Subject: shelf-carrying robot for stockrooms

We sell handling equipment by catalogue to clothing shops, uniform stores and small warehouses. They ask for a low robot that drives under a two-tier shelf cabinet, lifts it and brings it to the picker. Please design robot and cabinet as one set; we expect to sell 1,000 sets a year.

The robot must carry 300 kg, cabinet included, as customers will also put it under heavier carts. Our cabinet holds 20 kg of garments on each shelf, in plain view and shielded from dust on three sides. One long side stays open and must face the picker whichever way the robot came. Staff must be able to push a cabinet by hand. Robot and empty cabinet together should weigh no more than 120 kg.

Carrying a cabinet, it must pass doorways 900 mm wide and 2,100 mm high, turn round in a 1,600 mm aisle, reach 1 m/s, and manage 2% ramps and 5 mm sills. The carried cabinet needs 30 mm of air under it. Floors are dry and indoors. People share the aisles, so work to ISO 3691-4.

It finds its way by our printed code labels, on the floor and under each cabinet. Supply is 48 V, with at most 1,400 W of motors, and a charge should last four hours of mixed work. It docks by itself on our 10 A charger, whose two power poles sit 30 mm apart and 85 mm above the floor. A pilot pole midway between them, 3 mm lower, must meet last and part first.

Works cost should stay under $6,500 a set. We have a general metalworking shop with welding, machining and sheet work, an assembly hall and an electronics bench. Regular suppliers cover plastics, rubber, castings, forgings, profiles, gears, circuit boards and surface treatment.

## Design

**What 300 kg does to a low robot**

I allow 100 kg for the robot, so everything on the floor is sized for 400 kg. A 2% ramp, 2% rolling drag and 0.5 m/s² ask 400 × (0.2 + 0.2 + 0.5) = 360 N. On two 160 mm wheels that is 14.4 Nm each. A 400 W servo of 1.27 Nm on a 20:1 hub reducer gives 1.27 × 20 × 0.85 = 21.6 Nm, and 3,000 rpm gives 1.26 m/s. The reducer's own angular-contact bearings carry the wheel.

A steered drive wheel at one end would swing the robot about a point off its centre, and under a cabinet there is no room for that. Two driven wheels on the centre line, 460 mm apart, let it spin on the spot. Its furthest corner then sweeps a radius of 412 mm. The cabinet's casters, with their pedals turned inward, come no nearer than about 479 mm.

Four casters share the load, so something must keep the drive wheels pressed down. Springs lose on arithmetic: laden, each wheel should carry about 840 N, but two springs set for that push up with 1,680 N, and the empty robot weighs only 980. I use a balance beam on each side instead. Its pivot is 105 mm behind the axle, and the rear caster hangs on its tail, 139 mm behind the pivot. Wheel load then grows with payload and nothing needs adjusting. A rubber-sleeved stop limits the beam to 3° each way, which lets the wheel rise or sink about 9 mm between the casters.

**Sixty millimetres, with an open centre**

Standing on its casters, the cabinet's underside is 323 mm above the floor. The lowered robot is 300 mm high over its pads, which leaves 23 mm for driving in, and 15 under the four screw ends that stand out below the cabinet. Another 37 mm lifts the casters off the floor, so the stroke is 60 mm.

Two cameras must read labels above and below the centre, which rules out a central screw or ram. Four screw jacks would leave the centre free, but they need four screws, four nuts and a drive to keep them in step. The cost aim decides against them. One gearmotor turns a 30 mm crank, which pulls four bell cranks on two cross shafts, and these push the frame up through short links. Their 60 mm arms swing 30° either side of level: 2 × 60 × sin 30° = 60 mm. Most of the linkage is laser-cut plate, faced and reamed.

I size the lift for 3,540 N: 2,943 N of payload, the rest for the moving platform and friction. The largest lever is 30 × 60 / 58 = 31 mm, so the crank needs 3,540 × 0.031 / 0.95 = 116 Nm. The third 400 W servo gives 1.27 × 150 × 0.75 = 143 Nm through a size 63 worm gearbox with a planetary input stage, rated at 160. The worm can run back, so the motor's brake holds the load. The crank works nearly from dead centre to dead centre, so it can run past either end without a hard stop. Two 25 mm posts in bronze bushes take the side forces.

**Facing the picker**

With a fixed plate the cabinet would turn with the robot, and the open side would point wherever the aisle decided. A turntable separates the two. A four-point ball bearing of 180 mm bore carries load and tilting moment in one ring and keeps the camera's view open. A 300 kg cabinet-sized load has 300 × (0.56² + 1.08²) / 12 = 37 kgm², so 1 rad/s² asks 37 Nm plus friction. A 200 W servo through 30:1 and a 25-to-150-tooth gear pair gives 0.64 × 180 × 0.8 = 92 Nm. No cable crosses this joint.

**Chassis, skin and cabinet**

The chassis is mostly 6 mm mild steel, laser-cut, bent and welded. A casting would need tooling and would be slow to change. The lift frame and load plate are aluminium, to save mass. The orange covers are another matter: at 1,000 sets a year, moulds for two PC-ABS shells pay. That asks for 0.6° of draft on the walls, which are 3.8 mm thick. The shells slide on from front and rear.

A welded steel cabinet would be heavy and would ship as a large box. I use 28 mm ribbed aluminium tube, sawn to length, with die-cast clamps; 76,000 clamp halves a year justify the dies. The same ribs hold the channels for clear acrylic panes. Knee braces stiffen both ends, so the robot drives in from a long side, where at least 830 mm is free between the casters for its 555 mm width. The cabinet only rests on rubber pads. With its centre of mass 0.75 m above them, it tips from about 9.81 × 0.24 / 0.75 = 3.1 m/s², so stops are ramped at 1.5.

**Power, people and cables**

Rolling laden takes about 140 W at the battery and the electronics 60, so four hours need 800 Wh. A 48 V, 20 Ah lithium iron phosphate pack holds 960. The charger meets two silver-plated brass contacts, and a pilot contact 5 mm shorter.

A safety scanner looks ahead, and there are stop buttons and pressure-sensitive bumpers at both ends. Reversing is limited to 0.15 m/s, because only the bumper guards that end. Wheel-motor cables have slack for the beams, and the turntable motor's cables hang in an upright loop that follows the lift.

The welded chassis gets its front casters, drives and boards first, then wheel units, cover rails, lift, battery, lift frame, covers and load plate. The cabinet is built tier by tier. For service, the battery draws out forward on acetal runners once the front cover, the scanner and two screws are off.

**Against the brief**

- Payload of 300 kg: met by calculation on wheels, lift and turntable. The tightest seats are the keyways of the two rear levers, at about 250 MPa against a yield of 355. A lift blocked at mid-stroke would put 250 × 7,000 / 3,540 = 490 on them, and more near the crank's dead centres, so before release its current limit must come down and follow the crank's angle.
- 20 kg a shelf: met for strength, at 196 / (560 × 1,080) × 450² / 8 / (5² / 6) = 2 MPa between saddles and a few times that at the screws, against about 30 for polypropylene; creep of both plastic shelves is to be tested.
- View, dust shielding on three sides, open side to the picker, pushing by hand: met, with clear panes on three sides, a turntable without end stops, and 80 × 9.81 × 0.05 = 39 N to push a full cabinet.
- Reading the labels and docking by itself: to be tested.
- 120 kg: missed. My sum of the parts is about 137 kg, to be confirmed on the scales. Shedding 17 kg would take at least an aluminium chassis, which costs more and must be sized afresh. Will the buyer accept the extra weight instead?
- Doorway: met, at 1,851 mm high and about 752 mm over outturned caster pedals.
- Aisle: met, with a 1,400 mm turning circle.
- 1 m/s: met, 1.26. 2% ramp: met, 14.4 Nm against 21.6.
- 5 mm sills: to be tested. Two front casters at 600 N each ask 600 × 17.3 / 27.5 × 0.08 = 30 Nm of each wheel, and grip gives about 31 at a friction of 0.54. That is no real margin, so larger front casters must be worked out.
- 30 mm of air: met, 37.
- ISO 3691-4: missed with a cabinet up, since its ends stand 140 mm beyond the bumpers and nothing guards the rear one, or the sides when the cabinet turns, and missed at the raised lift, where a hand can get in under the plate; the rest is to be tested. Before release, two safety scanners at opposite corners must replace the one in the nose and watch all round, with fields that reach past the cabinet however it turns. Their places in the covers have to be worked out, and they add to the cost. A tall 300 kg load stopping at 1.5 m/s² shifts 400 × 1.5 × 0.87 / 0.33 = 1,580 N from the beams to the front casters. Each then carries 600 + 790 = 1,390 N of its rated 1,470, and a 2% slope down uses up the rest. The drive wheels lose about half their grip and may slide. Tall loads therefore need a gentler stop, near 1 m/s², with the safety relays' 0.9 s delay lengthened to suit, and scanner fields must follow measured stopping distances. Lowered, the plate stays 25 mm above the cover. Raised, the gap under it is open: a hand can reach the crank, and the guard round the gears comes down within 5 mm of the top panels' edge. I allow lifting only at a standstill, but that doesn't keep hands out: before release, a folding bellows must close the gap, its upper end on a ring that stays still while the plate turns. How that ring is held past the gear guard, and how the bellows folds into the 25 mm under the lowered plate, have to be worked out. Neither change is in the model yet: it still has the single scanner in the nose and no bellows.
- 48 V and 1,400 W: met, three motors of 400 W and one of 200.
- Four hours: to be tested.
- Charger: met in place; the contacts are at its pitch and heights, and the pilot is the shorter. All three are rigid, so the pilot meets only if the charger's power poles spring back over 5 mm: the buyer must confirm this, or ours need springs.
- $6,500: not costed; suppliers' prices and shop hours have yet to be added up. The single-motor lift, the laser-cut plates and the repeated clamps serve it.

The worm gearbox has little room round it, so its case must be checked against the supplier's drawing before ordering. So must both safety scanners: common ones are 80 mm square or more, and the one drawn in the nose is only 50.

design.py (build123d, millimetres) builds the pieces and their assembly, and ends with product, the parts list, where each made piece names the folder of its shop programs. Its other words: bodies: what moves as one, the first standing still; joins: how the copies of a body hold; joints: a tree, each at 0 in the pose drawn; stops: copies that meet at the end of a range; loops: pins that close a linkage; couples: gears, screws, belts and cables; rolls: how it runs on the floor; order: each copy with the way it comes from, and how far; show: about six seconds of the product at work; along: threaded on before the wire is fixed; carries: the load of its use; yearly: how many are made in a year; spec: the ratings, loads, sizes and flows of such a product; drives: what moves each axis; tools: tool points with their payload; harnesses: wires and cables with their ends, holds and runs, cut to length. Part 1 of 4:

FILE: design.py
"""Under-ride lifting robot with a two-tier shelf cabinet. The robot drives toward +y; its lift is raised."""

import functools
import math

from build123d import *


# Body
WIDTH, LENGTH = 545, 760
END_R, CORNER_R = 470, 120
SKIN_LOW, SKIN_TOP = 43, 265
WALL, DRAFT, EDGE_R = 3.8, 0.6, 5
SEAM_Y, SEAM_GAP = -95, 1.5
CREASE_Y, NOSE_SLOPE = 80, 7  # the top falls toward the nose
RIM, LEDGE, RIM_T = 17, 42, 4
PANEL_T, PANEL_BEND_R, OPENING_R = 1.5, 2, 216
PANEL_INSERT_D = 5.6
PANEL_SCREWS = {-1: [(105, -332), (241, -140)], 1: [(241, -83), (241, 170), (105, 332)]}  # all outside the load plate
COVER_SCREW_Y, COVER_SCREW_Z = {-1: (-205, -115), 1: (-70, 115, 205)}, 60
POCKET_X, POCKET_W, POCKET_H, POCKET_FLOOR = 129, 82, 65, 325
STOP_X, STOP_Z = 124, {-1: 212, 1: 178}
RESET_X, POWER_Z, POWER_SEAT = -157, 242, 376
BEZEL_W, BEZEL_H, BEZEL_D, BEZEL_Z, BEZEL_WALL = 140, 104, 11, 168, 2.5
BEZEL_SEAT = LENGTH / 2 - BEZEL_D
BEZEL_SCREWS = (122, 84)
SCREEN_W, SCREEN_H, SCREEN_DROP = 102, 61, 7
FLAP_X, FLAP_Z, FLAP_W, FLAP_H, FLAP_T = 124, 166, 80, 130, 2
FLAP_PEGS, PEG_D, PEG_SOCKET_D = 66, 3, 7
FLAP_HEEL, FLAP_TIP = 40, 5  # the seat is sunk behind the flap's lower end: pressed there, the flap tips out at the top
MAIN_Z, MAIN_SEAT, MAIN_POCKET = 198, 340, 40  # the main switch behind the flap
PORT_W, PORT_TOP = 106, 100
LIGHT_X, LIGHT_W, LIGHT_Z, LIGHT_H, LIGHT_ANGLE = 231, 52, 189, 16, 44
LIGHT_BOARD, LIGHT_BOARD_R = (40, 30), 106
LIGHT_SCREWS = [(-14, -11), (14, -11)]
SCAN_W, SCAN_H, SCAN_Z = 300, 22, 118
BUMPER_TOP, BUMPER_OUT, BUMPER_SIDE, BUMPER_IN, BUMPER_FROM = 42, 20, 5, 7, 235
BUMPER_SKIN, BUMPER_RIB, CELLS_FROM = 2.5, 2, 290
EAR_T, EAR_IN, EAR_HOLE, EAR_ANGLES = 4, 15, 8, (-25, -10, 10, 25)
EDGE_T, EDGE_H, TAPE_T, TAPE_H = 2, 14, 2, 12  # the bumper's rail and ribbon switch
EDGE_LEAD_X, EDGE_LEAD_Y, EDGE_LEAD_D = -120, 348, 4

# Chassis
CLEARANCE, PLATE_T, PLATE_R = 25, 6, 8
DECK = CLEARANCE + PLATE_T
EDGE_Z = CLEARANCE + EDGE_H / 2
WEB_X, WEB_TOP = 160, 248
WEB_OUT = WEB_X + PLATE_T
FLANGE_X = WEB_X - 0.4  # tray and retainer drop in between the coated webs; their thin flanges spring out to meet them
CASTER_X, CASTER_Y, CASTER_H, CASTER_BOLTS = 199, 244, 88, 48
CASTER_D, CASTER_TRAIL, CASTER_ROOM, CASTER_SPAN, CASTER_EDGE, CASTER_LEG = 65, 20, 116, 118, 233, 218
ARCH_W, ARCH_TOP = 104, 80  # the casters swivel under the webs
RAIL_T, RAIL_HALF, RAIL_TOP, RAIL_FOOT_X, RAIL_FOOT_Y = 3, 222, 72, 248, 150
GROMMETS, GROMMET_HOLE = {1: (-152, 118), -1: (-170, 165)}, 30

# Wheel units. Each rocker is a balance beam, with the drive wheel ahead of its pivot and the rear caster behind it.
TRACK, WHEEL_D, WHEEL_W, RIM_D = 460, 160, 45, 144
AXLE_Z = WHEEL_D / 2
WHEEL_RATIO, WHEEL_PCD, HUB_D, HUB_FLANGE_D, RIM_RECESS, RIM_SINK = 20, 116, 100, 128, 10.5, 9
ROCKER_X, ROCKER_T, ROCKER_HALF, ROCKER_SWING = 183, 12, 31, 3
ROCKER_MID, ROCKER_OUT = ROCKER_X + ROCKER_T / 2, ROCKER_X + ROCKER_T
ROCKER_NOSE, ROCKER_STEP, ROCKER_TAIL, CASTER_ARM_T = 98, -135, -185, 10
REDUCER_PILOT, REDUCER_PCD, REDUCER_NECK = 82, 98, 20
PIVOT_Y, PIVOT_D, PIVOT_BUSH_D, PIVOT_HUB_D, PIVOT_PCD = -105, 20, 23, 32, 45
PIVOT_HUB_X, PIVOT_HUB_L, PIVOT_SPIGOT, LUG_X = 168, 52, 14, 222
LUG_W, LUG_ROOF = 40, 116
LUG_SCREWS = [(252, PIVOT_Y + end * 11) for end in (-1, 1)]
LUG_WEB_SCREWS = [(y, LUG_ROOF + 25) for x, y in LUG_SCREWS]
BUFFER_Y, BUFFER_D, BUFFER_BORE, BUFFER_L = 75, 22, 14, 16

# Servo motors with the standard 60 mm flange
SERVO, SERVO_PILOT, SERVO_PCD, SERVO_SHAFT, SERVO_FLANGE = 60, 50, 70, 14, 7
STACK_400, STACK_200, BRAKE_L, ENCODER_L = 82, 65, 28, 25
HOOD_OUT, HOOD_SIDE = 37, 12

# Lift
STROKE, LIFT_RATIO = 60, 150
SHAFT_Y, SHAFT_Z, SHAFT_D, SHAFT_MIDDLE_D, JOURNAL_D = (-74, 186), 215, 25, 30, 20
BEARING_X, BEARING_D, BEARING_W = 146, 42, 12  # 6004
BEARING_FLOAT = 0.4  # at each end, for the spacing of the welded webs
HOUSING_D, HOUSING_BOLTS, HOUSING_FLANGE = 52, 68, 6
LIFT_ARM, PULL_ARM, ARM_SWING, LINK_L = 60, 58, 30, 45
CRANK_AT, CRANK_R, CRANK_HUB_L, ROD_L, ROD_BOW = (-219, 164), 30, 22, 145, 12
BELL_X, LINK_GAP = 110, 1.2
LINK_PLATE, LINK_T = 12, 11.5  # faced to the least that the plate may measure, so that every circlip finds its groove
OUTER_X, INNER_X = BELL_X + LINK_T + LINK_GAP, BELL_X - LINK_T - LINK_GAP
CRANK_X = OUTER_X + LINK_T + LINK_GAP
PIN_D, PIN_PLAY, BUSH_D = 16, 0.04, 18
KEY_W, KEY_H, KEY_L, KEY_SEAT, KEY_TOP = 8, 7, 20, 8.5, 15.8  # DIN 6885 on a 25 mm shaft
WORM_PILOT, WORM_PCD, WORM_OUT, WORM_RISE = 80, 95, 51, 63  # the usual side flange of a size 63 worm gearbox
WORM_CASE_D, WORM_CASE_W, WORM_WHEEL_D, WORM_WHEEL_W = 116, 88, 104, 26  # its round case has no feet, and a blind cover outside
WORM_CORE_D, WORM_L, WORM_TUBE_D, WORM_END, PLANETARY_L, ADAPTER_L = 21, 50, 60, 60, 78, 34
WORM_REACH = WORM_END + PLANETARY_L
LIFT_Y, LUG_BOLTS = 130, 32
FRAME_Z, FRAME_T, FRAME_W, FRAME_L, FRAME_R = 310, 12, 270, 316, 209
FRAME_TOP = FRAME_Z + FRAME_T
GUIDE_X, GUIDE_D, GUIDE_L, SPIGOT_D = 72, 25, 120, 16
GUIDE_BUSH_D, GUIDE_BUSH_L, GUIDE_FLANGE_T, GUIDE_PCD = 32, 42, 5, 44
BRIDGE_Z, BRIDGE_W, BRIDGE_TENON = 232, 70, 50
CAMERA_BOLTS, CAMERA_HOLE, FLOOR_WINDOW = 60, 100, 80

# Turntable
MODULE, RING_TEETH, PINION_TEETH, TOOTH_W, BACKLASH, TURN_RATIO = 2, 150, 25, 20, 0.12, 30
PINION_Y, PINION_Z, PINION_WEB = -MODULE * (RING_TEETH + PINION_TEETH) / 2, 328, 14
PINION_KEY = (5, 9.3)  # DIN 6885 keyway on a 14 mm shaft
TURN_PILOT, TURN_PCD, TURN_REDUCER_L = 40, 52, 80
SLEW_BORE, SLEW_D, SLEW_H, SLEW_INNER_PCD, SLEW_OUTER_PCD = 180, 260, 20, 198, 243
SLEW_DOWEL_D, SLEW_DOWEL_OUT = 5, 6  # pressed into the inner ring, they stand out below it
SLEW_HOLE_D, SLEW_SLOT_W, SLEW_SLOT_L, SLEW_SLOT_DEPTH = 5.02, 5.05, 7, 7  # the dowels' hole and slot in the lift frame
SLEW_SLOT_AT, SLEW_HOLE_AT = (0, SLEW_INNER_PCD / 2), (0, -SLEW_INNER_PCD / 2)
RING_BORE, RING_FLANGE = 226, 8  # the lowered plate stays 25 mm over the cover, ISO 13854's gap for a finger
TABLE_D, TABLE_T, PAD_T, PAD_R = 500, 8, 2, (140, 245)
TABLE_Z = FRAME_TOP + SLEW_H + RING_FLANGE
GUARD_R, GUARD_H, GUARD_T = 212, 22, 2  # the top panels slide out under it with the lift down
HOME_AT = (-65, -178)
HOME_GAP, TARGET_D = 3, 20  # the switch senses steel from 4 mm, and aluminium only from 2

# Electrics
BATTERY, BATTERY_Y, BATTERY_BOLTS, BATTERY_FOOT_Y, BATTERY_FOOT_T = (180, 270, 133), 180, 204, 296, 2
BATTERY_POWER, BATTERY_DATA = (-60, 48), (107, 58)  # y and z of its sockets
RUNNER, RUNNER_X, RUNNER_BOLTS, RUNNER_SINK = (40, 260, 12), 94, 90, 6  # they carry the battery over the bumper
BATTERY_Z = DECK + RUNNER[2]
RETAINER_Z, RETAINER_T, FOAM_T = 180, 3, 5
RETAINER_SCREWS = [(62, 197), (93, 197)]
COMPUTER_Y, COMPUTER_BOLTS = 131, (164, 40)
AERIAL_X, AERIAL_SOCKET_X = 215, 66
BAR_Y, BAR_W = 270, 25  # the cable bar over the battery
DRIVE_X, DRIVE_Y, DRIVE, DRIVE_BOLTS = 92, -263, (96, 116, 40), (84, 125)
TRAY_Z, TRAY_T, TRAY_Y, TRAY_L = 96, 2, -278, 112
TRAY_SCREWS = [(-322, 122), (-298, 122)]
BOARD_Z, BOARD_T, BOARD_L = TRAY_Z + 10, 1.6, 106
BOARDS = {"Controller board": (-104, 88), "Safety board": (-32, 50), "Power board": (56, 120)}  # middle, width
CONTACTOR_AT, CONTACTOR_BOLTS = (10, -92), 54
SCANNER_Y, SCANNER_Z, SCANNER_BOLTS, SCANNER_FEET = 344, 66, 36, 96
SCANNER_DOWEL_D, SCANNER_DOWEL_Y = 3, -12
LOOP_X, LOOP_Y, LOOP_PITCH, LOOP_SCREW_Z = -122, -148, 28, 80  # where the turn motor's cables start their loops
STAY_X, STAY_Y = 68, -150  # the post that holds the battery and contactor leads
STAY_SCREWS = [(STAY_X - 16, STAY_Y + end * 8) for end in (-1, 1)]
SPEAKER_AT, SPEAKER_BOLTS = (-245, 135), 62
SOCKET_Y, SOCKET_Z, SOCKET, SOCKET_WALL = -343, 71.5, (102, 53, 30), 3
CONTACT_PITCH, CONTACT_Z, SOCKET_BOLTS, SOCKET_BOLT_Z, SOCKET_FOOT_Y = 30, 85, 64, 60, -320
PILOT_Z, PILOT_D = 82, 4

# Cabinet
POST_X, POST_Y, POST_LOW = 266, 526, 159
LEVELS = (397, 1097, 1822)
TUBE_R, TUBE_CORE_R, TUBE_BORE_R = 14, 12, 10.3  # 28 mm lean tube
RIB_NECK, RIB_LIP, RIB_GROOVE = (11.3, 4), (13, 5.2), (12.5, 2.5)
CLAMP_R, CLAMP_SCREW, CLAMP_REACH, CLAMP_STOP, CLAMP_GAP = 16.5, 25, 32, 8, 0.5
CLAMP_SEAT, CLAMP_THREAD = 9, 7
BRACE_RUN, BRACE_ANGLE = 140, 45
SADDLE_H, SADDLE_L, SADDLE_X, SADDLE_Y = 20, 30, (-168, 168), (-450, 0, 450)
SHELF_T, SHELF_PILOT, PANE_T = 5, 3.3, 3
PANE_SLOT, PANE_PLAY = 3.6, 0.8  # for the sheet's tolerance and its growth when warm
CHANNEL_FLOOR, CHANNEL_TOP, SILL_H = 17, 30, 13
SILL_WALL, SILL_FLOOR, SILL_PILOT = 1.5, 7, 2.3  # the screws' heads lie in the sill's hollow foot, under the pane
SIDE_SILL_HOLES, END_SILL_HOLES = (4.5, 9), (3.2, 7)  # for shank and head
BEARER_Y, BEARER, PICKUP_T = 200, (40, 20, 2), 3
RAIL_SLEEVE_D, RAIL_SLEEVE_L = 6, 25
PLUG_D, PLUG_L = 20.8, 30
CART_WHEEL_D, CART_H, CART_TRAIL = 75, 122, 28
CART_HEADINGS, CART_PEDALS = (-25, 170, 90, 90), (62, 0, 0, 0)
PEDAL_AT = (56, -33)
SET_DOWN = POST_LOW - CART_H  # lift travel until the casters reach the floor

X, Y, Z = Vector(1, 0, 0), Vector(0, 1, 0), Vector(0, 0, 1)
SIDES, ENDS = (1, -1), (-1, 1)  # right and left; rear and front
HANDS = ("right", "left")
LOW, HIGH = (Align.CENTER, Align.CENTER, Align.MIN), (Align.CENTER, Align.CENTER, Align.MAX)
CUT = Mode.SUBTRACT
PITCH = {3: 0.5, 4: 0.7, 5: 0.8, 6: 1, 8: 1.25, 12: 1.75}
FREE = {3: 3.4, 4: 4.5, 5: 5.5, 6: 6.6, 8: 9}  # ISO 273 clearance holes
CLINCH_HOLE = 6.4  # for an M5 self-clinching nut


def sin(angle):
    return math.sin(math.radians(angle))


def cos(angle):
    return math.cos(math.radians(angle))


def tan(angle):
    return math.tan(math.radians(angle))


def polar(radius, angle, about=(0, 0)):
    return about[0] + radius * cos(angle), about[1] + radius * sin(angle)


def heading(a, b):
    return math.degrees(math.atan2(b[1] - a[1], b[0] - a[0]))


def ring(pcd, count, start=0, about=(0, 0)):
    return [polar(pcd / 2, start + 360 * k / count, about) for k in range(count)]


def corners(wide, long, about=(0, 0)):
    return [(about[0] + i * wide / 2, about[1] + j * long / 2) for j in ENDS for i in ENDS]


def pair(apart, about=(0, 0)):
    return [(about[0] + i * apart / 2, about[1]) for i in ENDS]


def both_sides(spots):
    return [(side * x, y) for side in SIDES for x, y in spots]


def board_holes(name):
    return corners(BOARDS[name][1] - 10, BOARD_L - 10)


# Places that follow from the sizes; those of the linkage are (y, z)
CORNER_X = WIDTH / 2 - CORNER_R
CORNER_Y = math.sqrt((END_R - CORNER_R) ** 2 - CORNER_X**2) - END_R + LENGTH / 2
END_CENTRE = (0, LENGTH / 2 - END_R)
EARS = [polar(END_R - EAR_IN, 90 + angle, END_CENTRE) for angle in EAR_ANGLES]
ARM_PINS = [polar(LIFT_ARM, 180 - ARM_SWING, (y, SHAFT_Z)) for y in SHAFT_Y]
PULL_PINS = [polar(PULL_ARM, 270 - ARM_SWING, (y, SHAFT_Z)) for y in SHAFT_Y]
LUG_PINS = [(end * LIFT_Y, z + math.sqrt(LINK_L**2 - (end * LIFT_Y - y) ** 2)) for end, (y, z) in zip(ENDS, ARM_PINS)]
LUG_DROP = FRAME_Z - LUG_PINS[0][1]
CRANK_SPAN = math.dist(CRANK_AT, PULL_PINS[0])
CRANK_ANGLE = heading(CRANK_AT, PULL_PINS[0]) - math.degrees(math.acos((CRANK_R**2 + CRANK_SPAN**2 - ROD_L**2) / (2 * CRANK_R * CRANK_SPAN)))
CRANK_PIN = polar(CRANK_R, CRANK_ANGLE, CRANK_AT)
POST_L = LEVELS[2] + SADDLE_H - POST_LOW
END_RAIL_L, LONG_RAIL_L = (2 * (half - CLAMP_SCREW - CLAMP_STOP) for half in (POST_X, POST_Y))
BRACE_L = round(BRACE_RUN / cos(BRACE_ANGLE) - 2 * CLAMP_STOP)
PICKUP_Z = LEVELS[0] - TUBE_R - BEARER[1] - PICKUP_T
RAIL_SLEEVE_Z = LEVELS[0] - math.sqrt(TUBE_BORE_R**2 - RAIL_SLEEVE_D**2 / 4)  # it stands on the rail's lower wall
SHELF_TOPS = [z + SADDLE_H + SHELF_T for z in LEVELS]


# ---------------------------------------------------------------- features that many pieces share


def holes(plane, spots, d, depth):
    """Holes that go down from a plane."""
    with Locations(plane), Locations(*spots):
        Cylinder(d / 2, depth, align=HIGH, mode=CUT)


def blind_threads(plane, spots, d, depth):
    holes(plane, spots, d, depth)
    holes(plane, spots, round(d - PITCH[d], 1), depth + 3 * PITCH[d])


def rounds(spots, d, mode=CUT):
    with Locations(*spots):
        Circle(d / 2, mode=mode)


def barrel(d, low, high, mode=Mode.ADD):
    with Locations((0, 0, low)):
        Cylinder(d / 2, high - low, align=LOW, mode=mode)


def block(xs, ys, zs, mode=Mode.ADD):
    with Locations((min(xs), min(ys), min(zs))):
        Box(*(abs(b - a) for a, b in (xs, ys, zs)), align=Align.MIN, mode=mode)


def level(z):
    return Plane.XY.offset(z)


def rims(part, *sizes):
    """The round edges about the z axis with these (diameter, z)."""
    about_z = [e for e in part.edges().filter_by(GeomType.CIRCLE) if math.hypot(e.arc_center.X, e.arc_center.Y) < 0.01]
    return [e for e in about_z for d, z in sizes if abs(2 * e.radius - d) < 0.15 and abs(e.arc_center.Z - z) < 0.01]


def outline(plane, points):
    with BuildSketch(plane) as sketch:
        with BuildLine():
            Polyline(*points, close=True)
        make_face()
    return sketch.sketch


def bent(plane, points, thickness, radius):
    """The section of a bent sheet. The points run along one face, and the metal lies to their left."""
    ways = [heading(a, b) for a, b in zip(points, points[1:])]
    turns = [0, *((b - a + 180) % 360 - 180 for a, b in zip(ways, ways[1:])), 0]
    others = [polar(thickness / cos(turn / 2), way + 90 + turn / 2, p) for p, way, turn in zip(points, [ways[0], *ways], turns)]
    with BuildSketch(plane) as sketch:
        with BuildLine():
            Polyline(*points, *others[::-1], close=True)
        make_face()
        for near, far, turn in list(zip(points, others, turns))[1:-1]:
            for corner, outside in ((near, turn > 0), (far, turn < 0)):
                fillet(sketch.vertices().sort_by_distance((*corner, 0))[0], radius + thickness * outside)
    return sketch.sketch


def rounded(plane, at, wide, high, radius):
    with BuildSketch(plane) as sketch, Locations(at):
        RectangleRounded(wide, high, radius)
    return sketch.sketch


def disc(plane, at, d):
    with BuildSketch(plane) as sketch, Locations(at):
        Circle(d / 2)
    return sketch.sketch


# ---------------------------------------------------------------- covers


def plan(inset, z):
    """The body's outline from above."""
    with BuildSketch(level(z)) as sketch:
        Rectangle(WIDTH - 2 * inset, 2 * LENGTH)
        for end in ENDS:
            rounds([(0, end * (END_R - LENGTH / 2))], 2 * (END_R - inset), Mode.INTERSECT)
        fillet([v for v in sketch.vertices() if abs(v.X) > CORNER_X], CORNER_R - inset)
    return sketch.sketch


def top_line(drop):
    """The top from the side, so far under the skin."""
    crease = (CREASE_Y - drop * tan(NOSE_SLOPE / 2), SKIN_TOP - drop)
    return [(-LENGTH, SKIN_TOP - drop), crease, polar(LENGTH / 2, -NOSE_SLOPE, crease)]


def under_top(drop):
    line = top_line(drop)
    return outline(Plane.YZ, [*line, (line[-1][0], 0), (-LENGTH, 0)])


def on_top(x, y, drop=0):
    """The plane of the top at (x, y)."""
    slope = NOSE_SLOPE * (y > CREASE_Y)
    return Plane((x, y, SKIN_TOP - (y - CREASE_Y) * tan(slope)), X, (0, sin(slope), cos(slope))).offset(-drop)


def on_flank(side, y):
    """The plane of the drafted side wall at a cover screw."""
    return Plane((side * (WIDTH / 2 - (COVER_SCREW_Z - SKIN_LOW) * tan(DRAFT)), y, COVER_SCREW_Z), Y, (side * cos(DRAFT), 0, sin(DRAFT)))


def across(y):
    return Plane.XZ.offset(-y)


@functools.cache
def drafted(inset):
    with BuildPart() as body:
        extrude(plan(inset, SKIN_LOW), SKIN_TOP - SKIN_LOW + 5, taper=DRAFT)
    return body.part


def recess(end, floor, at, wide, high, radius=2, grow=0):
    """A drafted pocket that opens toward one end of the robot."""
    with BuildPart() as pocket:
        for depth in (0, 130):
            more = grow + depth * tan(1)
            with BuildSketch(across(end * (floor - grow + depth))), Locations(at):
                if high:
                    RectangleRounded(wide + 2 * more, high + 2 * more, radius + more)
                else:
                    Circle(wide / 2 + more)
        loft(ruled=True)
    return pocket.part


def cover_pockets(end, grow=0):
    pockets = [recess(end, POCKET_FLOOR, (end * POCKET_X, STOP_Z[end]), POCKET_W, POCKET_H, grow=grow)]
    if end < 0:
        with BuildPart() as land:
            add(drafted(FLAP_T + grow))
            split(bisect_by=Plane((0, -LENGTH / 2, FLAP_Z - FLAP_H / 2 + FLAP_HEEL + grow), X, (0, sin(2), cos(2))))
        with BuildPart() as flap_seat:
            add(recess(end, POCKET_FLOOR, (FLAP_X, FLAP_Z), FLAP_W, FLAP_H, grow=grow))
            add(drafted(FLAP_T + FLAP_TIP + grow), mode=CUT)
            add(land.part, mode=CUT)
            add(recess(end, MAIN_SEAT, (FLAP_X, MAIN_Z), MAIN_POCKET, MAIN_POCKET, grow=grow))
        pockets += [flap_seat.part, recess(end, BEZEL_SEAT, (0, BEZEL_Z), BEZEL_W + 1, BEZEL_H + 1, grow=grow), recess(end, POWER_SEAT, (0, POWER_Z), 20, 0, grow=grow)]
    return pockets


def cover_windows(end):
    windows = [recess(end, 270, (side * LIGHT_X, LIGHT_Z), LIGHT_W - 1, LIGHT_H, 1) for side in SIDES]
    with BuildPart() as round_holes:
        extrude(disc(across(end * POCKET_FLOOR), (end * STOP_X, STOP_Z[end]), 22.3), 5, both=True)  # IEC 60947-5-1 panel hole
        if end < 0:
            extrude(disc(across(-POCKET_FLOOR), (RESET_X, STOP_Z[end]), 16.2), 5, both=True)
            extrude(disc(across(-POWER_SEAT), (0, POWER_Z), 16.2), 5, both=True)
            extrude(disc(across(-MAIN_SEAT), (FLAP_X, MAIN_Z), 16.2), 5, both=True)
            for at in corners(*BEZEL_SCREWS, (0, BEZEL_Z)):
                extrude(disc(across(-BEZEL_SEAT), at, FREE[3]), 5, both=True)
    windows += round_holes.solids()
    if end > 0:
        return [*windows, recess(end, 320, (0, SCAN_Z), SCAN_W, SCAN_H, 6)]
    sill = BEZEL_Z - BEZEL_H / 2
    with BuildPart() as finger_notch:
        extrude(outline(across(5 - BEZEL_SEAT), [(-10, sill - 8), (10, sill - 8), (15, sill + 1), (-15, sill + 1)]), 25, dir=-Y, taper=-1)
    return [
        *windows,
        finger_notch.part,
        recess(end, 360, (0, BEZEL_Z - SCREEN_DROP), SCREEN_W + 9, SCREEN_H + 11, 1),
        recess(end, 360, (0, PORT_TOP - 35), PORT_W, 70),
    ]


@functools.cache
def cover_skin(end):
    with BuildPart() as rebate:
        extrude(plan(RIM, SKIN_LOW), SKIN_TOP)
        extrude(under_top(PANEL_T), WIDTH, both=True, mode=CUT)
    with BuildPart() as skin:
        add(drafted(0))
        extrude(under_top(0), WIDTH, both=True, mode=Mode.INTERSECT)
        fillet([e for e in skin.edges() if e.bounding_box().min.Z > LIGHT_Z and e.length < WIDTH - 20], EDGE_R)
        add([rebate.part, *cover_pockets(end)], mode=CUT)
        block((-WIDTH, WIDTH), (SEAM_Y + end * SEAM_GAP / 2, -end * LENGTH), (0, 2 * SKIN_TOP), CUT)
    return skin.part


@functools.cache
def cover_room(end):
    with BuildPart() as room:
        add(drafted(WALL))
        extrude(under_top(RIM_T), WIDTH, both=True, mode=Mode.INTERSECT)
        fillet([e for e in room.edges() if e.bounding_box().min.Z > LIGHT_Z and e.length < WIDTH - 20], EDGE_R - WALL)
        add(cover_pockets(end, WALL), mode=CUT)
    return room.part


def top_opening(end):
    with BuildPart() as opening:
        extrude(plan(LEDGE, SKIN_TOP + 1), -45 if end > 0 else -8)
    return opening.part


def cover(end):
    with BuildPart() as shell:
        add(cover_skin(end))
        add([cover_room(end), *cover_windows(end)], mode=CUT)
        add(top_opening(end), mode=CUT)
        for x, y in both_sides(PANEL_SCREWS[end]):
            holes(on_top(x, y), [(0, 0)], PANEL_INSERT_D, RIM_T + 1)
        for side in SIDES:
            for y in COVER_SCREW_Y[end]:
                holes(on_flank(side, y).offset(1), [(0, 0)], 6, WALL + 2)
        if end < 0:
            holes(across(-LENGTH / 2), pair(FLAP_PEGS, (FLAP_X, FLAP_Z)), PEG_SOCKET_D, LENGTH / 2 - POCKET_FLOOR)
    return shell.part


def make_rear_cover():
    return cover(-1)


def make_front_cover():
    return cover(1)


def top_panel(end):
    with BuildPart() as panel:
        extrude(bent(Plane.YZ, top_line(PANEL_T), PANEL_T, PANEL_BEND_R), WIDTH, both=True)
        extrude(plan(RIM + 0.6, SKIN_LOW), SKIN_TOP, mode=Mode.INTERSECT)
        block((-WIDTH, WIDTH), (SEAM_Y + end * SEAM_GAP / 2, -end * LENGTH), (0, 2 * SKIN_TOP), CUT)
        barrel(2 * OPENING_R, 0, 2 * SKIN_TOP, CUT)
        for x, y in both_sides(PANEL_SCREWS[end]):
            holes(on_top(x, y, -1), [(0, 0)], 5, RIM_T)
    return panel.part


def make_rear_top_panel():
    return top_panel(-1)


def make_front_top_panel():
    return top_panel(1)


def make_service_flap():
    with BuildPart() as pegs:
        for at in pair(FLAP_PEGS, (FLAP_X, FLAP_Z)):
            extrude(disc(across(-POCKET_FLOOR), at, PEG_D), 60)  # gripped by rubber sockets
        add(drafted(FLAP_T / 2), mode=Mode.INTERSECT)
        add(drafted(FLAP_T + WALL + 1.5), mode=CUT)
    with BuildPart() as flap:
        extrude(rounded(across(-POCKET_FLOOR), (FLAP_X, FLAP_Z), FLAP_W - 0.6, FLAP_H - 0.6, 2), 60)
        add(drafted(0), mode=Mode.INTERSECT)
        add(drafted(FLAP_T), mode=CUT)
        add(pegs.part)
    return flap.part


def make_peg_socket():
    bore = PEG_D - 0.3
    with BuildPart() as socket:
        barrel(PEG_SOCKET_D, -6, 0)
        barrel(bore, -6, 0, CUT)
        chamfer(rims(socket, (bore, 0)), 0.6)
    return socket.part


def bezel_room():
    deep = BEZEL_D - BEZEL_WALL
    with BuildPart() as room:
        extrude(rounded(Plane.XY, (0, 0), BEZEL_W - 2 * BEZEL_WALL, BEZEL_H - 2 * BEZEL_WALL, 1), deep, taper=1)
        with Locations(*corners(*BEZEL_SCREWS)):
            Cone(3.8, 4, deep, align=LOW, mode=CUT)  # bosses
            Cone(2.02, 1.95, 6, align=LOW)  # holes for M3 inserts
    return room.part


def make_screen_bezel():
    with BuildPart() as bezel:
        extrude(rounded(Plane.XY, (0, 0), BEZEL_W, BEZEL_H, 2.5), BEZEL_D, taper=1)
        fillet(bezel.edges().group_by(Axis.Z)[-1], 1)
        add(bezel_room(), mode=CUT)
        extrude(rounded(level(BEZEL_D - BEZEL_WALL), (0, -SCREEN_DROP), SCREEN_W, SCREEN_H, 1), BEZEL_WALL, mode=CUT)
    return bezel.part


def corner_shell(outer, inner, wide, low, high, arc=80, draft=0):
    """A patch of the cover's drafted corner, between two depths under the skin, facing +x."""
    radius = lambda z, depth: CORNER_R - depth - (LIGHT_Z - SKIN_LOW + z) * tan(DRAFT)
    with BuildPart() as patch:
        revolve(outline(Plane.XZ.rotated((0, 0, -arc / 2)), [(radius(z, d), z) for z, d in ((low, inner), (low + draft, outer), (high - draft, outer), (high, inner))]), Axis.Z, arc)
        ends = mirrored([(x, wide / 2 - (x - LIGHT_BOARD_R) * tan(1)) for x in (0, CORNER_R + 20)])
        extrude(outline(Plane.XY, ends), WIDTH, both=True, mode=Mode.INTERSECT)
    return patch.part


def lens_hollow():
    return corner_shell(2.2, 8, 62, 2 - LIGHT_H / 2, LIGHT_H / 2 - 2, draft=0.1)


def make_light_lens():
    half = LIGHT_H / 2
    with BuildPart() as bosses:
        for at in LIGHT_SCREWS:
            extrude(disc(Plane.YZ.offset(LIGHT_BOARD_R), at, 5), 12, taper=-1)
            extrude(disc(Plane.YZ.offset(LIGHT_BOARD_R), at, 1.8), 5.6, taper=0.6, mode=CUT)
        add(corner_shell(-10, WALL + 1, 84, -20, 20), mode=CUT)
    with BuildPart() as lens:
        add(corner_shell(0, WALL + 1, 66, -half, half, draft=0.08))
        add(corner_shell(WALL, WALL + 2, 84, -16, 12))  # flange
        add(lens_hollow(), mode=CUT)
        add(bosses.part)
    return lens.part


def band(outer, inner, low, high, start=BUMPER_FROM):
    """A strip round the nose, between two depths under the skin."""
    with BuildPart() as strip:
        extrude(plan(outer, low), high - low)
        extrude(plan(inner, low), high - low, mode=CUT)
        block((-WIDTH, WIDTH), (-LENGTH, start), (low, high), CUT)
    return strip.part


def bumper_room():
    """Open below: the cells, the slot for rail and ribbon switch, and the step for the base plate."""
    back, top = WALL - EDGE_T - TAPE_T, CLEARANCE + EDGE_H
    ribs = [(END_CENTRE, END_R, angle) for angle in range(-24, 25, 4)] + [((-side * CORNER_X, CORNER_Y), CORNER_R, side * angle) for side in SIDES for angle in (34, 48)]
    with BuildPart() as room:
        add(band(BUMPER_SKIN - BUMPER_OUT, back - BUMPER_RIB, 0, top, CELLS_FROM))
        with Locations(*(Pos(*polar(radius + BUMPER_OUT / 2, 90 + angle, about)) * Rot(0, 0, angle + 25) for about, radius, angle in ribs)):
            Box(BUMPER_RIB, 2 * BUMPER_OUT, top, align=LOW, mode=CUT)
        add(band(back, WALL, 0, top, 0))
        extrude(plan(back, 0), DECK)
        with BuildPart(mode=Mode.PRIVATE) as notches:
            with Locations(*pair(2 * EDGE_LEAD_X, (0, EDGE_LEAD_Y))):
                Box(2 * EDGE_LEAD_D, 40, EDGE_Z + EDGE_LEAD_D, align=LOW)
            extrude(plan(WALL - EDGE_T, 0), top, mode=Mode.INTERSECT)
        add(notches.part)
    return room.part


def make_bumper():
    """Hooked over its rail, where the cover's edge keeps it, and screwed down by four ears. Its slanted ribs press the ribbon switch, then fold through 15 mm."""
    with BuildPart() as ears:
        with BuildSketch(level(DECK)), Locations(*(Pos(*at) * Rot(0, 0, 90 + angle) for at, angle in zip(EARS, EAR_ANGLES))):
            SlotCenterPoint((EAR_IN / 2, 0), (0, 0), 16)
            Circle(EAR_HOLE / 2, mode=CUT)
        extrude(amount=EAR_T)
    with BuildPart() as bumper:
        extrude(plan(-BUMPER_OUT, CLEARANCE), BUMPER_TOP - CLEARANCE)
        Box(WIDTH + 2 * BUMPER_SIDE, 2 * LENGTH, SKIN_TOP, align=LOW, mode=Mode.INTERSECT)
        fillet(bumper.edges().group_by(Axis.Z)[-1], 4)
        extrude(plan(BUMPER_IN, 0), SKIN_TOP, mode=CUT)
        block((-WIDTH, WIDTH), (-LENGTH, BUMPER_FROM), (0, SKIN_TOP), CUT)
        add(ears.part)
        add(bumper_room(), mode=CUT)
    return bumper.part


def make_bumper_rail():
    with BuildPart() as rail:
        add(band(WALL - EDGE_T, WALL, -EDGE_H / 2, EDGE_H / 2))
        holes(across(EDGE_LEAD_Y), [(EDGE_LEAD_X, 0)], EDGE_LEAD_D + 1, 30)
    return rail.part


def make_tape_switch():
    with BuildPart() as tape:
        extrude(disc(across(EDGE_LEAD_Y - 4), (EDGE_LEAD_X, 0), EDGE_LEAD_D), 30, dir=Y)
        extrude(plan(WALL - EDGE_T - TAPE_T / 2, 0), TAPE_H, both=True, mode=Mode.INTERSECT)
        add(band(WALL - EDGE_T - TAPE_T, WALL - EDGE_T, -TAPE_H / 2, TAPE_H / 2))
    return tape.part


# ---------------------------------------------------------------- chassis


def make_base_plate():
    with BuildPart() as base:
        extrude(plan(WALL, 0), PLATE_T)
        top = level(PLATE_T)
        for side in SIDES:
            extrude(rounded(Plane.XY, (side * 232, 16), 120, 188, 8), PLATE_T, mode=CUT)  # wheel well
            holes(top, corners(*DRIVE_BOLTS, (side * DRIVE_X, DRIVE_Y)), 4, PLATE_T)
        for end in ENDS:
            extrude(rounded(Plane.XY, (EDGE_LEAD_X, end * (EDGE_LEAD_Y + 14)), 12, 40, 3), PLATE_T, mode=CUT)  # the tape switch's lead
        extrude(rounded(Plane.XY, (0, BATTERY_Y), BATTERY[0] - 36, BATTERY[1] - 36, 20), PLATE_T, mode=CUT)  # under the battery
        holes(top, [(0, 0)], FLOOR_WINDOW, PLATE_T)
        holes(top, corners(2 * CASTER_X, 2 * CASTER_Y), CASTER_ROOM, PLATE_T)
        holes(top, both_sides(LUG_SCREWS) + corners(2 * RAIL_FOOT_X, 2 * RAIL_FOOT_Y) + pair(BATTERY_BOLTS, (0, BATTERY_FOOT_Y)), 6, PLATE_T)
        holes(top, corners(BATTERY_BOLTS, RUNNER_BOLTS, (0, BATTERY_Y)), 6, PLATE_T)
        holes(top, [(x, end * y) for end in ENDS for x, y in EARS], 5, PLATE_T)
        holes(top, pair(SCANNER_FEET, (0, SCANNER_Y + SCANNER_DOWEL_Y)), SCANNER_DOWEL_D, PLATE_T)
        holes(top, pair(CONTACTOR_BOLTS, CONTACTOR_AT) + pair(SCANNER_FEET, (0, SCANNER_Y)) + pair(SOCKET_BOLTS, (0, SOCKET_FOOT_Y)) + STAY_SCREWS, 5, PLATE_T)
    return base.part


def web(side):
    """Drawn flat: x is the robot's y, and y its height."""
    shoulder = (-282, 210) if side > 0 else (-270, 170)
    arch = lambda start, end, top: [(start, DECK), (start, top), (end, top), (end, DECK)]
    rear, front = (arch(end * CASTER_Y - ARCH_W / 2, end * CASTER_Y + ARCH_W / 2, ARCH_TOP) for end in ENDS)
    with BuildPart() as plate:
        with BuildSketch() as flat:
            Polygon((-333, DECK), *rear, *arch(-52, 45, 130), *front[:2], (290, ARCH_TOP), (290, 190), (232, 236), (190, WEB_TOP), (-120, WEB_TOP), shoulder, (-333, 135), align=None)
            fillet([v for v in flat.vertices() if v.Y > DECK + 1], 10)
            with Locations((135, 88)):
                RectangleRounded(66, 66, 15, mode=CUT)
            for y, z in ((-BRIDGE_TENON / 2, BRIDGE_Z - PLATE_T), (BAR_Y - BAR_W / 2, RETAINER_Z)):  # seats of the bridge and the cable bar
                with Locations((y - 0.2, z)):
                    Rectangle(BRIDGE_TENON + 0.4, 60, align=Align.MIN, mode=CUT)
            for y in SHAFT_Y:
                rounds([(y, SHAFT_Z)], HOUSING_D + 0.3)
                rounds(pair(HOUSING_BOLTS, (y, SHAFT_Z)), 6)
            rounds([(PIVOT_Y, AXLE_Z)], PIVOT_SPIGOT + 0.6)  # the pin is set in line with its lug, then tightened
            rounds([(BUFFER_Y, AXLE_Z)], PIVOT_SPIGOT + 0.3)
            rounds(LUG_WEB_SCREWS, 6)
            rounds(TRAY_SCREWS + RETAINER_SCREWS, 5)
            rounds([GROMMETS[side]], GROMMET_HOLE)
            if side > 0:
                rounds([CRANK_AT], WORM_PILOT + 0.3)
                rounds(ring(WORM_PCD, 4, 45, CRANK_AT), FREE[8])
            else:
                rounds(LIFT_SWITCHES, 12.5)
                rounds(pair(SPEAKER_BOLTS, SPEAKER_AT), 4)
                rounds(pair(LOOP_PITCH, (LOOP_Y, LOOP_SCREW_Z)), 5)
        extrude(amount=PLATE_T)
    return plate.part


LIFT_SWITCHES = [polar(PULL_ARM, 270 + end * ARM_SWING, (SHAFT_Y[0], SHAFT_Z)) for end in ENDS]


def make_right_web():
    return web(1)


def make_left_web():
    return web(-1)


def make_caster_bracket():
    half, leg = CASTER_SPAN / 2, DECK - CASTER_H
    with BuildPart() as bracket:
        extrude(bent(Plane.YZ.offset(WEB_OUT - CASTER_X), [(-half, leg), (-half, 0), (half, 0), (half, leg)], PLATE_T, PLATE_R), CASTER_EDGE - WEB_OUT, dir=X)
        holes(level(PLATE_T), corners(CASTER_BOLTS, CASTER_BOLTS), 6, PLATE_T)
        holes(level(PLATE_T), [(AERIAL_X - CASTER_X, 0)], 5, PLATE_T)
        for end in ENDS:
            block((CASTER_LEG - CASTER_X, CASTER_SPAN), (end * 36, end * CASTER_SPAN), (leg, PLATE_T), CUT)  # clear of the cover's corner
    return bracket.part


def make_cover_rail():
    flank = lambda z: (WIDTH / 2 - WALL - (z - SKIN_LOW) * tan(DRAFT), z)
    foot = 15
    with BuildPart() as rail:
        extrude(bent(Plane.XZ, [(RAIL_FOOT_X - 11, DECK), flank(DECK), flank(RAIL_TOP)], RAIL_T, RAIL_T), RAIL_HALF, both=True)
        for span in ((-RAIL_HALF, -RAIL_FOOT_Y - foot), (foot - RAIL_FOOT_Y, RAIL_FOOT_Y - foot), (RAIL_FOOT_Y + foot, RAIL_HALF)):
            block((0, WIDTH), span, (0, DECK + 9), CUT)
        for y in sorted({end * y for end in ENDS for y in COVER_SCREW_Y[1]}):
            holes(on_flank(1, y), [(0, 0)], CLINCH_HOLE, 10)
        holes(level(DECK + RAIL_T), [(RAIL_FOOT_X, end * RAIL_FOOT_Y) for end in ENDS], FREE[6], RAIL_T)
    return rail.part


def make_caster_plate():
    with BuildPart() as plate:
        extrude(rounded(Plane.XY, (0, 0), 60, 60, 6), -4)
        holes(Plane.XY, corners(CASTER_BOLTS, CASTER_BOLTS), FREE[6], 4)
        barrel(48, -13, -4)
        barrel(12, -20, -13)
        barrel(18, -22, -19.4)
    return plate.part

def make_caster_fork():
    axle = (-CASTER_TRAIL, CASTER_D / 2 - CASTER_H)
    with BuildPart() as fork:
        extrude(outline(Plane.YZ, [(-16, -19), (axle[0] - 10, axle[1]), (axle[0] + 8, axle[1] - 6), (16, -19)]), 18.7, both=True)
        extrude(disc(Plane.YZ, axle, 20), 18.7, both=True)
        block((-15.7, 15.7), (-40, 40), (-CASTER_H, 0), CUT)
        barrel(48, -19.2, -13.2)
        barrel(12.4, -20, -13, CUT)
        extrude(disc(Plane.YZ, axle, 8), 18.9, both=True)
    return fork.part


def make_caster_wheel():
    return caster_wheel(CASTER_D, 30, 31, 8)


# ---------------------------------------------------------------- wheel units


def make_rocker():
    """Drawn flat about the axle."""
    reach, seat, play = BUFFER_Y - PIVOT_Y, CASTER_H - AXLE_Z, 0.8
    slot = ROCKER_SWING - math.degrees(play / reach)
    tail = [(-70, ROCKER_HALF), (ROCKER_STEP, ROCKER_HALF), (ROCKER_STEP, seat), (ROCKER_TAIL, seat), (ROCKER_TAIL, -14)]
    with BuildPart() as rocker:
        with BuildSketch() as flat:
            Polygon((-30, -54), (30, -54), (ROCKER_NOSE, -ROCKER_HALF), (ROCKER_NOSE, ROCKER_HALF), (30, 54), (-30, 54), *tail, align=None)
            fillet(flat.vertices(), 4)
            SlotArc(Edge.make_three_point_arc(*(polar(reach, k * slot, (PIVOT_Y, 0)) for k in (-1, 0, 1))), BUFFER_D + 2 * play, mode=CUT)
            rounds([(0, 0)], REDUCER_PILOT)
            rounds(ring(REDUCER_PCD, 6), FREE[6])
            rounds([(PIVOT_Y, 0)], PIVOT_HUB_D)
            rounds(ring(PIVOT_PCD, 4, 45, (PIVOT_Y, 0)), 6)
        extrude(amount=ROCKER_T)
    return rocker.part


def make_caster_arm():
    """About the rear caster's axis; its neck is welded onto the rocker's tail."""
    middle, reach = ROCKER_MID - CASTER_X, CASTER_Y + ROCKER_STEP - 4
    with BuildPart() as arm:
        with BuildSketch() as flat:
            Polygon((-31, -33), (33, -33), (33, 33), (middle + 14, reach), (middle - 14, reach), (-31, 33), align=None)
            fillet(flat.vertices(), 6)
            rounds(corners(CASTER_BOLTS, CASTER_BOLTS), 6)
        extrude(amount=CASTER_ARM_T)
    return arm.part


def make_rocker_hub():
    flange = ROCKER_X - PIVOT_HUB_X
    with BuildPart() as hub:
        barrel(PIVOT_HUB_D - 0.04, 0, PIVOT_HUB_L)
        barrel(58, flange - 8, flange)
        barrel(PIVOT_BUSH_D, 0, PIVOT_HUB_L, CUT)
        chamfer(rims(hub, *((d, z) for d in (PIVOT_HUB_D, PIVOT_BUSH_D) for z in (0, PIVOT_HUB_L))), 0.5)
        holes(level(flange), ring(PIVOT_PCD, 4, 45), FREE[6], 8)
    return hub.part


def shoulder_pin(d, length, spigot_d, spigot):
    """A screw in its spigot draws the shoulder, at z = 0, against a plate."""
    with BuildPart() as piece:
        barrel(d, -length, 0)
        barrel(spigot_d - 0.02, 0, spigot)
        chamfer(rims(piece, (d, -length), (spigot_d, spigot)), 1)
        chamfer(rims(piece, (d, 0)), 0.4)
        blind_threads(level(spigot), [(0, 0)], 8, 20)
    return piece.part


def make_pivot_pin():
    return shoulder_pin(PIVOT_D - PIN_PLAY, LUG_X + PLATE_T + 2 - WEB_OUT, PIVOT_SPIGOT, PLATE_T - 1)


def make_pivot_lug():
    """Bridges the rocker from the base plate to the web, and carries the pivot pin's outer end."""
    stairs = [(WEB_OUT, LUG_ROOF + 36), (WEB_OUT, LUG_ROOF), (LUG_X, LUG_ROOF), (LUG_X, DECK), (265, DECK)]
    with BuildPart() as lug:
        extrude(bent(across(PIVOT_Y), stairs, PLATE_T, PLATE_R), LUG_W / 2, both=True)
        fillet(lug.edges().filter_by(Axis.X).group_by(Axis.Z)[-1], 6)
        holes(Plane.YZ.offset(LUG_X + PLATE_T), [(PIVOT_Y, AXLE_Z)], PIVOT_D, PLATE_T)
        holes(Plane.YZ.offset(WEB_OUT + PLATE_T), LUG_WEB_SCREWS, FREE[6] + 0.4, PLATE_T)
        holes(level(DECK + PLATE_T), LUG_SCREWS, FREE[6] + 0.4, PLATE_T)
    return lug.part


def make_stop_pin():
    collar, spigot = ROCKER_MID - BUFFER_L / 2 - WEB_OUT, 1 - PLATE_T
    with BuildPart() as stop:
        barrel(PIVOT_SPIGOT, spigot, 0)
        barrel(24, 0, collar)
        barrel(BUFFER_BORE, collar, collar + BUFFER_L)
        chamfer(rims(stop, (BUFFER_BORE, collar + BUFFER_L), (PIVOT_SPIGOT, spigot)), 1)
        blind_threads(Plane((0, 0, spigot), X, -Z), [(0, 0)], 8, 17)
    return stop.part


def make_stop_sleeve():
    with BuildPart() as sleeve:
        Cylinder(BUFFER_D / 2, BUFFER_L)
        Cylinder(BUFFER_BORE / 2, BUFFER_L, mode=CUT)
    return sleeve.part


def make_wheel_rim():
    with BuildPart() as rim:
        barrel(RIM_D, 0, WHEEL_W)
        barrel(HUB_D, 0, WHEEL_W, CUT)
        barrel(HUB_FLANGE_D + 2, 0, RIM_RECESS, CUT)
        chamfer(rims(rim, (HUB_D, RIM_RECESS), (HUB_FLANGE_D + 2, 0)), 0.8)
        with Locations(level(WHEEL_W)), Locations(*ring(WHEEL_PCD, 8, 22.5)):
            CounterBoreHole(FREE[6] / 2, 5.5, RIM_SINK)
    return rim.part


def make_wheel_tread():
    with BuildPart() as tread:
        barrel(WHEEL_D, 0, WHEEL_W)
        fillet(tread.edges().filter_by(GeomType.CIRCLE), 3)
        barrel(RIM_D, 0, WHEEL_W, CUT)
    return tread.part


def servo_section(z):
    """The motor's square frame, relieved at the corners for the flange screws."""
    with BuildSketch(level(z)) as section:
        Rectangle(SERVO, SERVO)
        with Locations(*corners(SERVO, SERVO)):
            RectangleRounded(21, 21, 5, mode=CUT)
    return section.sketch


def servo_stator(stack):
    """The flange is z = 0, and the shaft points up."""
    with BuildPart() as motor:
        extrude(servo_section(-stack), stack)
        with Locations((0, 0, -stack / 2 - 3)), PolarLocations(SERVO / 2, 4), GridLocations(0, 9, 1, 4):
            Box(2, 3, stack - 22, mode=CUT)  # cooling grooves
        extrude(rounded(Plane.XY, (0, 0), SERVO, SERVO, 4), -SERVO_FLANGE)
        barrel(SERVO_PILOT - 0.04, 0, 3)
        holes(Plane.XY, ring(SERVO_PCD, 4, 45), FREE[5], SERVO_FLANGE)
        barrel(SERVO_SHAFT + 0.1, -stack, 3, CUT)
        barrel(31, 9.8 - stack, -13.8, CUT)
    return motor.part


def servo_rotor(stack):
    with BuildPart() as rotor:
        barrel(SERVO_SHAFT, -stack - BRAKE_L - 8, 30)
        barrel(30, 10 - stack, -14)
        chamfer(rims(rotor, (SERVO_SHAFT, 30)), 0.8)
        block((0, 9), (-2.5, 2.5), (8, 28))  # key
    return rotor.part


def make_servo_stator():
    return servo_stator(STACK_400)


def make_servo_rotor():
    return servo_rotor(STACK_400)


def make_turn_stator():
    return servo_stator(STACK_200)


def make_turn_rotor():
    return servo_rotor(STACK_200)


def servo_cap(length, side, bore):
    """A section behind the stator, with the hood from which its lead leaves toward the flange."""
    with BuildPart() as cap:
        extrude(servo_section(-length), length)
        extrude(rounded(level(-3), (HOOD_OUT - 2, side * HOOD_SIDE), 16, 14, 2), -18)
        barrel(SERVO_SHAFT + 0.1, -bore, 0, CUT)
    return cap.part


def make_servo_brake():
    return servo_cap(BRAKE_L, 1, BRAKE_L)


def make_servo_encoder():
    return servo_cap(ENCODER_L, -1, 9)


def motor_seat(plane):
    """A reducer's input side: pilot, room for the coupling, and four M5 threads."""
    holes(plane, [(0, 0)], SERVO_PILOT, 3.5)
    holes(plane, [(0, 0)], 30.2, 34.2)
    holes(plane, ring(SERVO_PCD, 4, 45), 5, 11)


def reducer_input(length, d=12):
    """Keyed coupling and sun or worm shaft, from the motor's flange."""
    with BuildPart() as shaft:
        barrel(30, 4, 34)
        barrel(d, 34, length)
        barrel(SERVO_SHAFT, 4, 30, CUT)
        block((0, 9.3), (-2.5, 2.5), (4, 30), CUT)
    return shaft.part


def make_hub_reducer_carrier():
    with BuildPart() as carrier:
        barrel(REDUCER_PILOT - 0.04, -REDUCER_NECK, 0)
        chamfer(rims(carrier, (REDUCER_PILOT, -REDUCER_NECK)), 1)
        barrel(112, 0, 10)
        barrel(70, 10, 50)
        motor_seat(Plane((0, 0, -REDUCER_NECK), X, -Z))
        barrel(12.2, 0, 50, CUT)
        holes(level(10), ring(REDUCER_PCD, 6), 6, 10)
    return carrier.part


def make_hub_reducer_input():
    return reducer_input(REDUCER_NECK + 50)


def make_hub_reducer_output():
    seat = (TRACK - WHEEL_W) / 2 + RIM_RECESS - ROCKER_OUT
    with BuildPart() as hub:
        barrel(HUB_FLANGE_D, 10.5, seat)
        barrel(HUB_D - 0.04, seat, 59)
        chamfer(rims(hub, (HUB_D, 59)), 1.5)
        barrel(70.2, 10, 50.5, CUT)
        holes(level(seat), ring(WHEEL_PCD, 8, 22.5), 6, seat)
        holes(level(59), ring(44, 8), 5, 2)
    return hub.part


# ---------------------------------------------------------------- lift


def keyed_bore(d, wide, top, length):
    barrel(d, 0, length, CUT)
    block((0, top), (-wide / 2, wide / 2), (0, length), CUT)


def set_screw_hole(z, hub):
    holes(Plane((0, hub, z), X, Y), [(0, 0)], 6, hub - SHAFT_D / 2 + 2)


def make_cross_shaft():
    end = BEARING_X + BEARING_W + 1
    with BuildPart() as shaft:
        barrel(SHAFT_MIDDLE_D, -BELL_X, BELL_X)
        barrel(SHAFT_D - 0.02, -BEARING_X, BEARING_X)
        barrel(JOURNAL_D + 0.01, -end, end)  # k5 seats
        chamfer(rims(shaft, *((d, side * z) for side in SIDES for d, z in ((JOURNAL_D, end), (SHAFT_D, BEARING_X)))), 0.5)
        with BuildSketch(Plane.YZ.offset(KEY_SEAT)), Locations(*((0, side * (BELL_X + LINK_T / 2)) for side in SIDES)):
            SlotOverall(KEY_L, KEY_W, rotation=90)
        extrude(amount=SHAFT_D, mode=CUT)
    return shaft.part


def make_bearing_housing():
    """z = 0 lies on the web's outside."""
    deep = WEB_OUT - BEARING_X
    with BuildPart() as housing:
        extrude(rounded(Plane.XY, (0, 0), HOUSING_BOLTS + 16, HOUSING_D + 4, 20), -HOUSING_FLANGE)
        barrel(HOUSING_D, 0, deep)
        barrel(BEARING_D, deep - BEARING_W - BEARING_FLOAT, deep, CUT)  # H7 seat of a 6004
        barrel(BEARING_D - 6, 3, deep, CUT)
        chamfer(rims(housing, (HOUSING_D, deep), (BEARING_D, deep)), 0.5)
        holes(Plane.XY, pair(HOUSING_BOLTS), FREE[6], HOUSING_FLANGE)
    return housing.part


def make_bell_crank():
    with BuildPart() as crank:
        with BuildSketch() as flat:
            Circle(24)
            SlotCenterPoint((-LIFT_ARM / 2, 0), (0, 0), 32)
            SlotCenterPoint((0, -PULL_ARM / 2), (0, 0), 32)
            Polygon((0, 0), (-50, 0), (0, -50), align=None)
            fillet([v for v in flat.vertices() if abs(max(v.X, v.Y) + 16) < 0.1 and min(v.X, v.Y) > -40], 12)
            rounds([(-LIFT_ARM, 0), (0, -PULL_ARM)], PIN_D)
        extrude(amount=LINK_T)
        keyed_bore(SHAFT_D, KEY_W, KEY_TOP, LINK_T)
        set_screw_hole(LINK_T / 2, 24)
    return crank.part


def link(length, shank):
    with BuildPart() as bar:
        with BuildSketch():
            Rectangle(length, shank, align=(Align.MIN, Align.CENTER))
            rounds([(0, 0), (length, 0)], 30, Mode.ADD)
            rounds([(0, 0), (length, 0)], BUSH_D)
        extrude(amount=LINK_T)
    return bar.part


def make_lift_link():
    return link(LINK_L, 30)


def make_tie_rod():
    return link(SHAFT_Y[1] - SHAFT_Y[0], 14)  # passes under the front pins' heads at the crank's dead centre, so the lift needs no end stop


def make_connecting_rod():
    with BuildPart() as rod:
        with BuildSketch():
            SlotArc(Edge.make_three_point_arc((0, 0), (ROD_L / 2, -ROD_BOW), (ROD_L, 0)), 22)  # bowed to pass under the lowered link
            rounds([(0, 0), (ROD_L, 0)], 32, Mode.ADD)
            rounds([(0, 0), (ROD_L, 0)], BUSH_D)
        extrude(amount=LINK_T)
    return rod.part


def make_crank():
    with BuildPart() as crank:
        with BuildSketch():
            SlotCenterPoint((-(CRANK_R - 6) / 2, 0), (0, 0), 44)
        extrude(amount=LINK_T)
        barrel(44, LINK_T, CRANK_HUB_L)
        keyed_bore(SHAFT_D, KEY_W, KEY_TOP, CRANK_HUB_L)
        holes(level(LINK_T), [(-CRANK_R, 0)], PIN_D, LINK_T)
        block((-CRANK_R, -18), (-22, 22), (LINK_T, CRANK_HUB_L), CUT)  # room for the pin's end and circlip
        set_screw_hole(CRANK_HUB_L / 2, 22)
        holes(Plane.YZ.offset(22), [(0, CRANK_HUB_L / 2)], 5, 8)  # a second set screw bears on the key
    return crank.part


def pin(grip):
    """A headed pin; the head bears at z = 0."""
    with BuildPart() as piece:
        barrel(PIN_D + 5, -3, 0)
        barrel(PIN_D - PIN_PLAY, 0, grip + 3.5)
        chamfer(rims(piece, (PIN_D, grip + 3.5)), 0.6)
        barrel(PIN_D, grip, grip + 1.1, CUT)
        barrel(15.2, grip, grip + 1.1)  # DIN 471 groove
    return piece.part


def make_link_pin():
    return pin(2 * LINK_T + LINK_GAP + 0.2)


def make_long_link_pin():
    return pin(3 * LINK_T + 2 * LINK_GAP + 0.4)


def make_worm_reducer_housing():
    """About the output shaft; z = 0 lies on the web, and the worm runs along x."""
    worm = Plane((WORM_REACH, WORM_RISE, WORM_OUT), Z, X)
    with BuildPart() as housing:
        barrel(WORM_PILOT, -4, 0)
        barrel(WORM_CASE_D, 0, WORM_CASE_W)
        chamfer(rims(housing, (WORM_CASE_D, WORM_CASE_W)), 14)
        extrude(disc(worm.offset(-WORM_REACH), (0, 0), WORM_TUBE_D), WORM_END, both=True)
        extrude(disc(worm, (0, 0), SERVO - 1), -PLANETARY_L)  # planetary stage
        extrude(rounded(worm, (0, 0), SERVO, SERVO, 4), -ADAPTER_L)
        motor_seat(worm)
        holes(worm, [(0, 0)], WORM_CORE_D + 0.2, WORM_REACH + WORM_L / 2 + 2)
        barrel(SHAFT_D + 0.1, -5, WORM_CASE_W - 5, CUT)
        extrude(disc(level(WORM_OUT), (0, 0), WORM_WHEEL_D + 1.4), WORM_WHEEL_W / 2 + 0.2, both=True, mode=CUT)
        holes(level(12), ring(WORM_PCD, 4, 45), 8, 12)
    return housing.part


def make_worm_reducer_input():
    return reducer_input(WORM_REACH + WORM_L / 2, WORM_CORE_D)


def make_worm_reducer_output():
    with BuildPart() as shaft:
        barrel(SHAFT_D - 0.02, CRANK_X - WEB_OUT, WORM_CASE_W - 6)
        chamfer(shaft.edges().sort_by(Axis.Z)[0], 0.5)
        extrude(disc(level(WORM_OUT), (0, 0), WORM_WHEEL_D), WORM_WHEEL_W / 2, both=True)
        with BuildSketch(Plane.YZ.offset(KEY_SEAT)), Locations((0, CRANK_X + CRANK_HUB_L / 2 - WEB_OUT)):
            SlotCenterToCenter(CRANK_HUB_L, KEY_W, rotation=90)
        extrude(amount=KEY_H, mode=CUT)
    return shaft.part


FRAME_LUG_SCREWS = [(side * (BELL_X + LINK_T / 2), end * LIFT_Y + k * LUG_BOLTS / 2) for end in ENDS for side in SIDES for k in ENDS]


def dowel_slot():
    """In line with both dowels: the one beside the pinion sets the gears' distance, and this one only clocks the ring."""
    with BuildSketch(level(FRAME_T)) as sketch, Locations(SLEW_SLOT_AT):
        SlotOverall(SLEW_SLOT_L, SLEW_SLOT_W, rotation=90)
    return sketch.sketch


def make_lift_frame():
    with BuildPart() as frame:
        with BuildSketch() as flat:
            Polygon(*((y, x) for x, y in mirrored([(-FRAME_R, 22), (-192, 82), (-FRAME_L / 2, FRAME_W / 2), (FRAME_L / 2, FRAME_W / 2)])), align=None)
            fillet(flat.vertices(), 15)
            rounds([(0, 0)], CAMERA_HOLE)
            rounds([(0, PINION_Y)], TURN_PILOT)
            rounds([HOME_AT], 18.5)
            rounds(pair(2 * GUIDE_X), SPIGOT_D)
            rounds(FRAME_LUG_SCREWS, FREE[6])
            rounds(ring(SLEW_INNER_PCD, 8, 22.5), 6)
            rounds([SLEW_HOLE_AT], SLEW_HOLE_D)
        extrude(amount=FRAME_T)
        extrude(dowel_slot(), -SLEW_SLOT_DEPTH, mode=CUT)
        with Locations(level(FRAME_T)), Locations(*ring(TURN_PCD, 4, 45, (0, PINION_Y))):
            CounterBoreHole(FREE[5] / 2, 4.75, 5.5)
    return frame.part


def make_frame_lug():
    """Drawn flat about its pin."""
    with BuildPart() as lug:
        with BuildSketch() as flat, Locations((0, LUG_DROP)):
            Rectangle(LUG_BOLTS + 14, LUG_DROP + 16, align=(Align.CENTER, Align.MAX))
            fillet(flat.vertices().group_by(Axis.Y)[0], 14)
        extrude(amount=LINK_T)
        barrel(PIN_D, 0, LINK_T, CUT)
        blind_threads(Plane((0, LUG_DROP, LINK_T / 2), X, Y), pair(LUG_BOLTS), 6, 16)
    return lug.part


def make_guide_post():
    return shoulder_pin(GUIDE_D - 0.06, GUIDE_L, SPIGOT_D, FRAME_T - 1)


def make_guide_bush():
    with BuildPart() as bush:
        barrel(GUIDE_BUSH_D - 0.02, -GUIDE_BUSH_L, 0)
        barrel(GUIDE_PCD + 10, 0, GUIDE_FLANGE_T)
        barrel(GUIDE_D, -GUIDE_BUSH_L, GUIDE_FLANGE_T, CUT)
        chamfer(rims(bush, (GUIDE_D, GUIDE_FLANGE_T), (GUIDE_BUSH_D, -GUIDE_BUSH_L)), 0.8)
        holes(level(GUIDE_FLANGE_T), ring(GUIDE_PCD, 4, 45), FREE[5], GUIDE_FLANGE_T)
    return bush.part
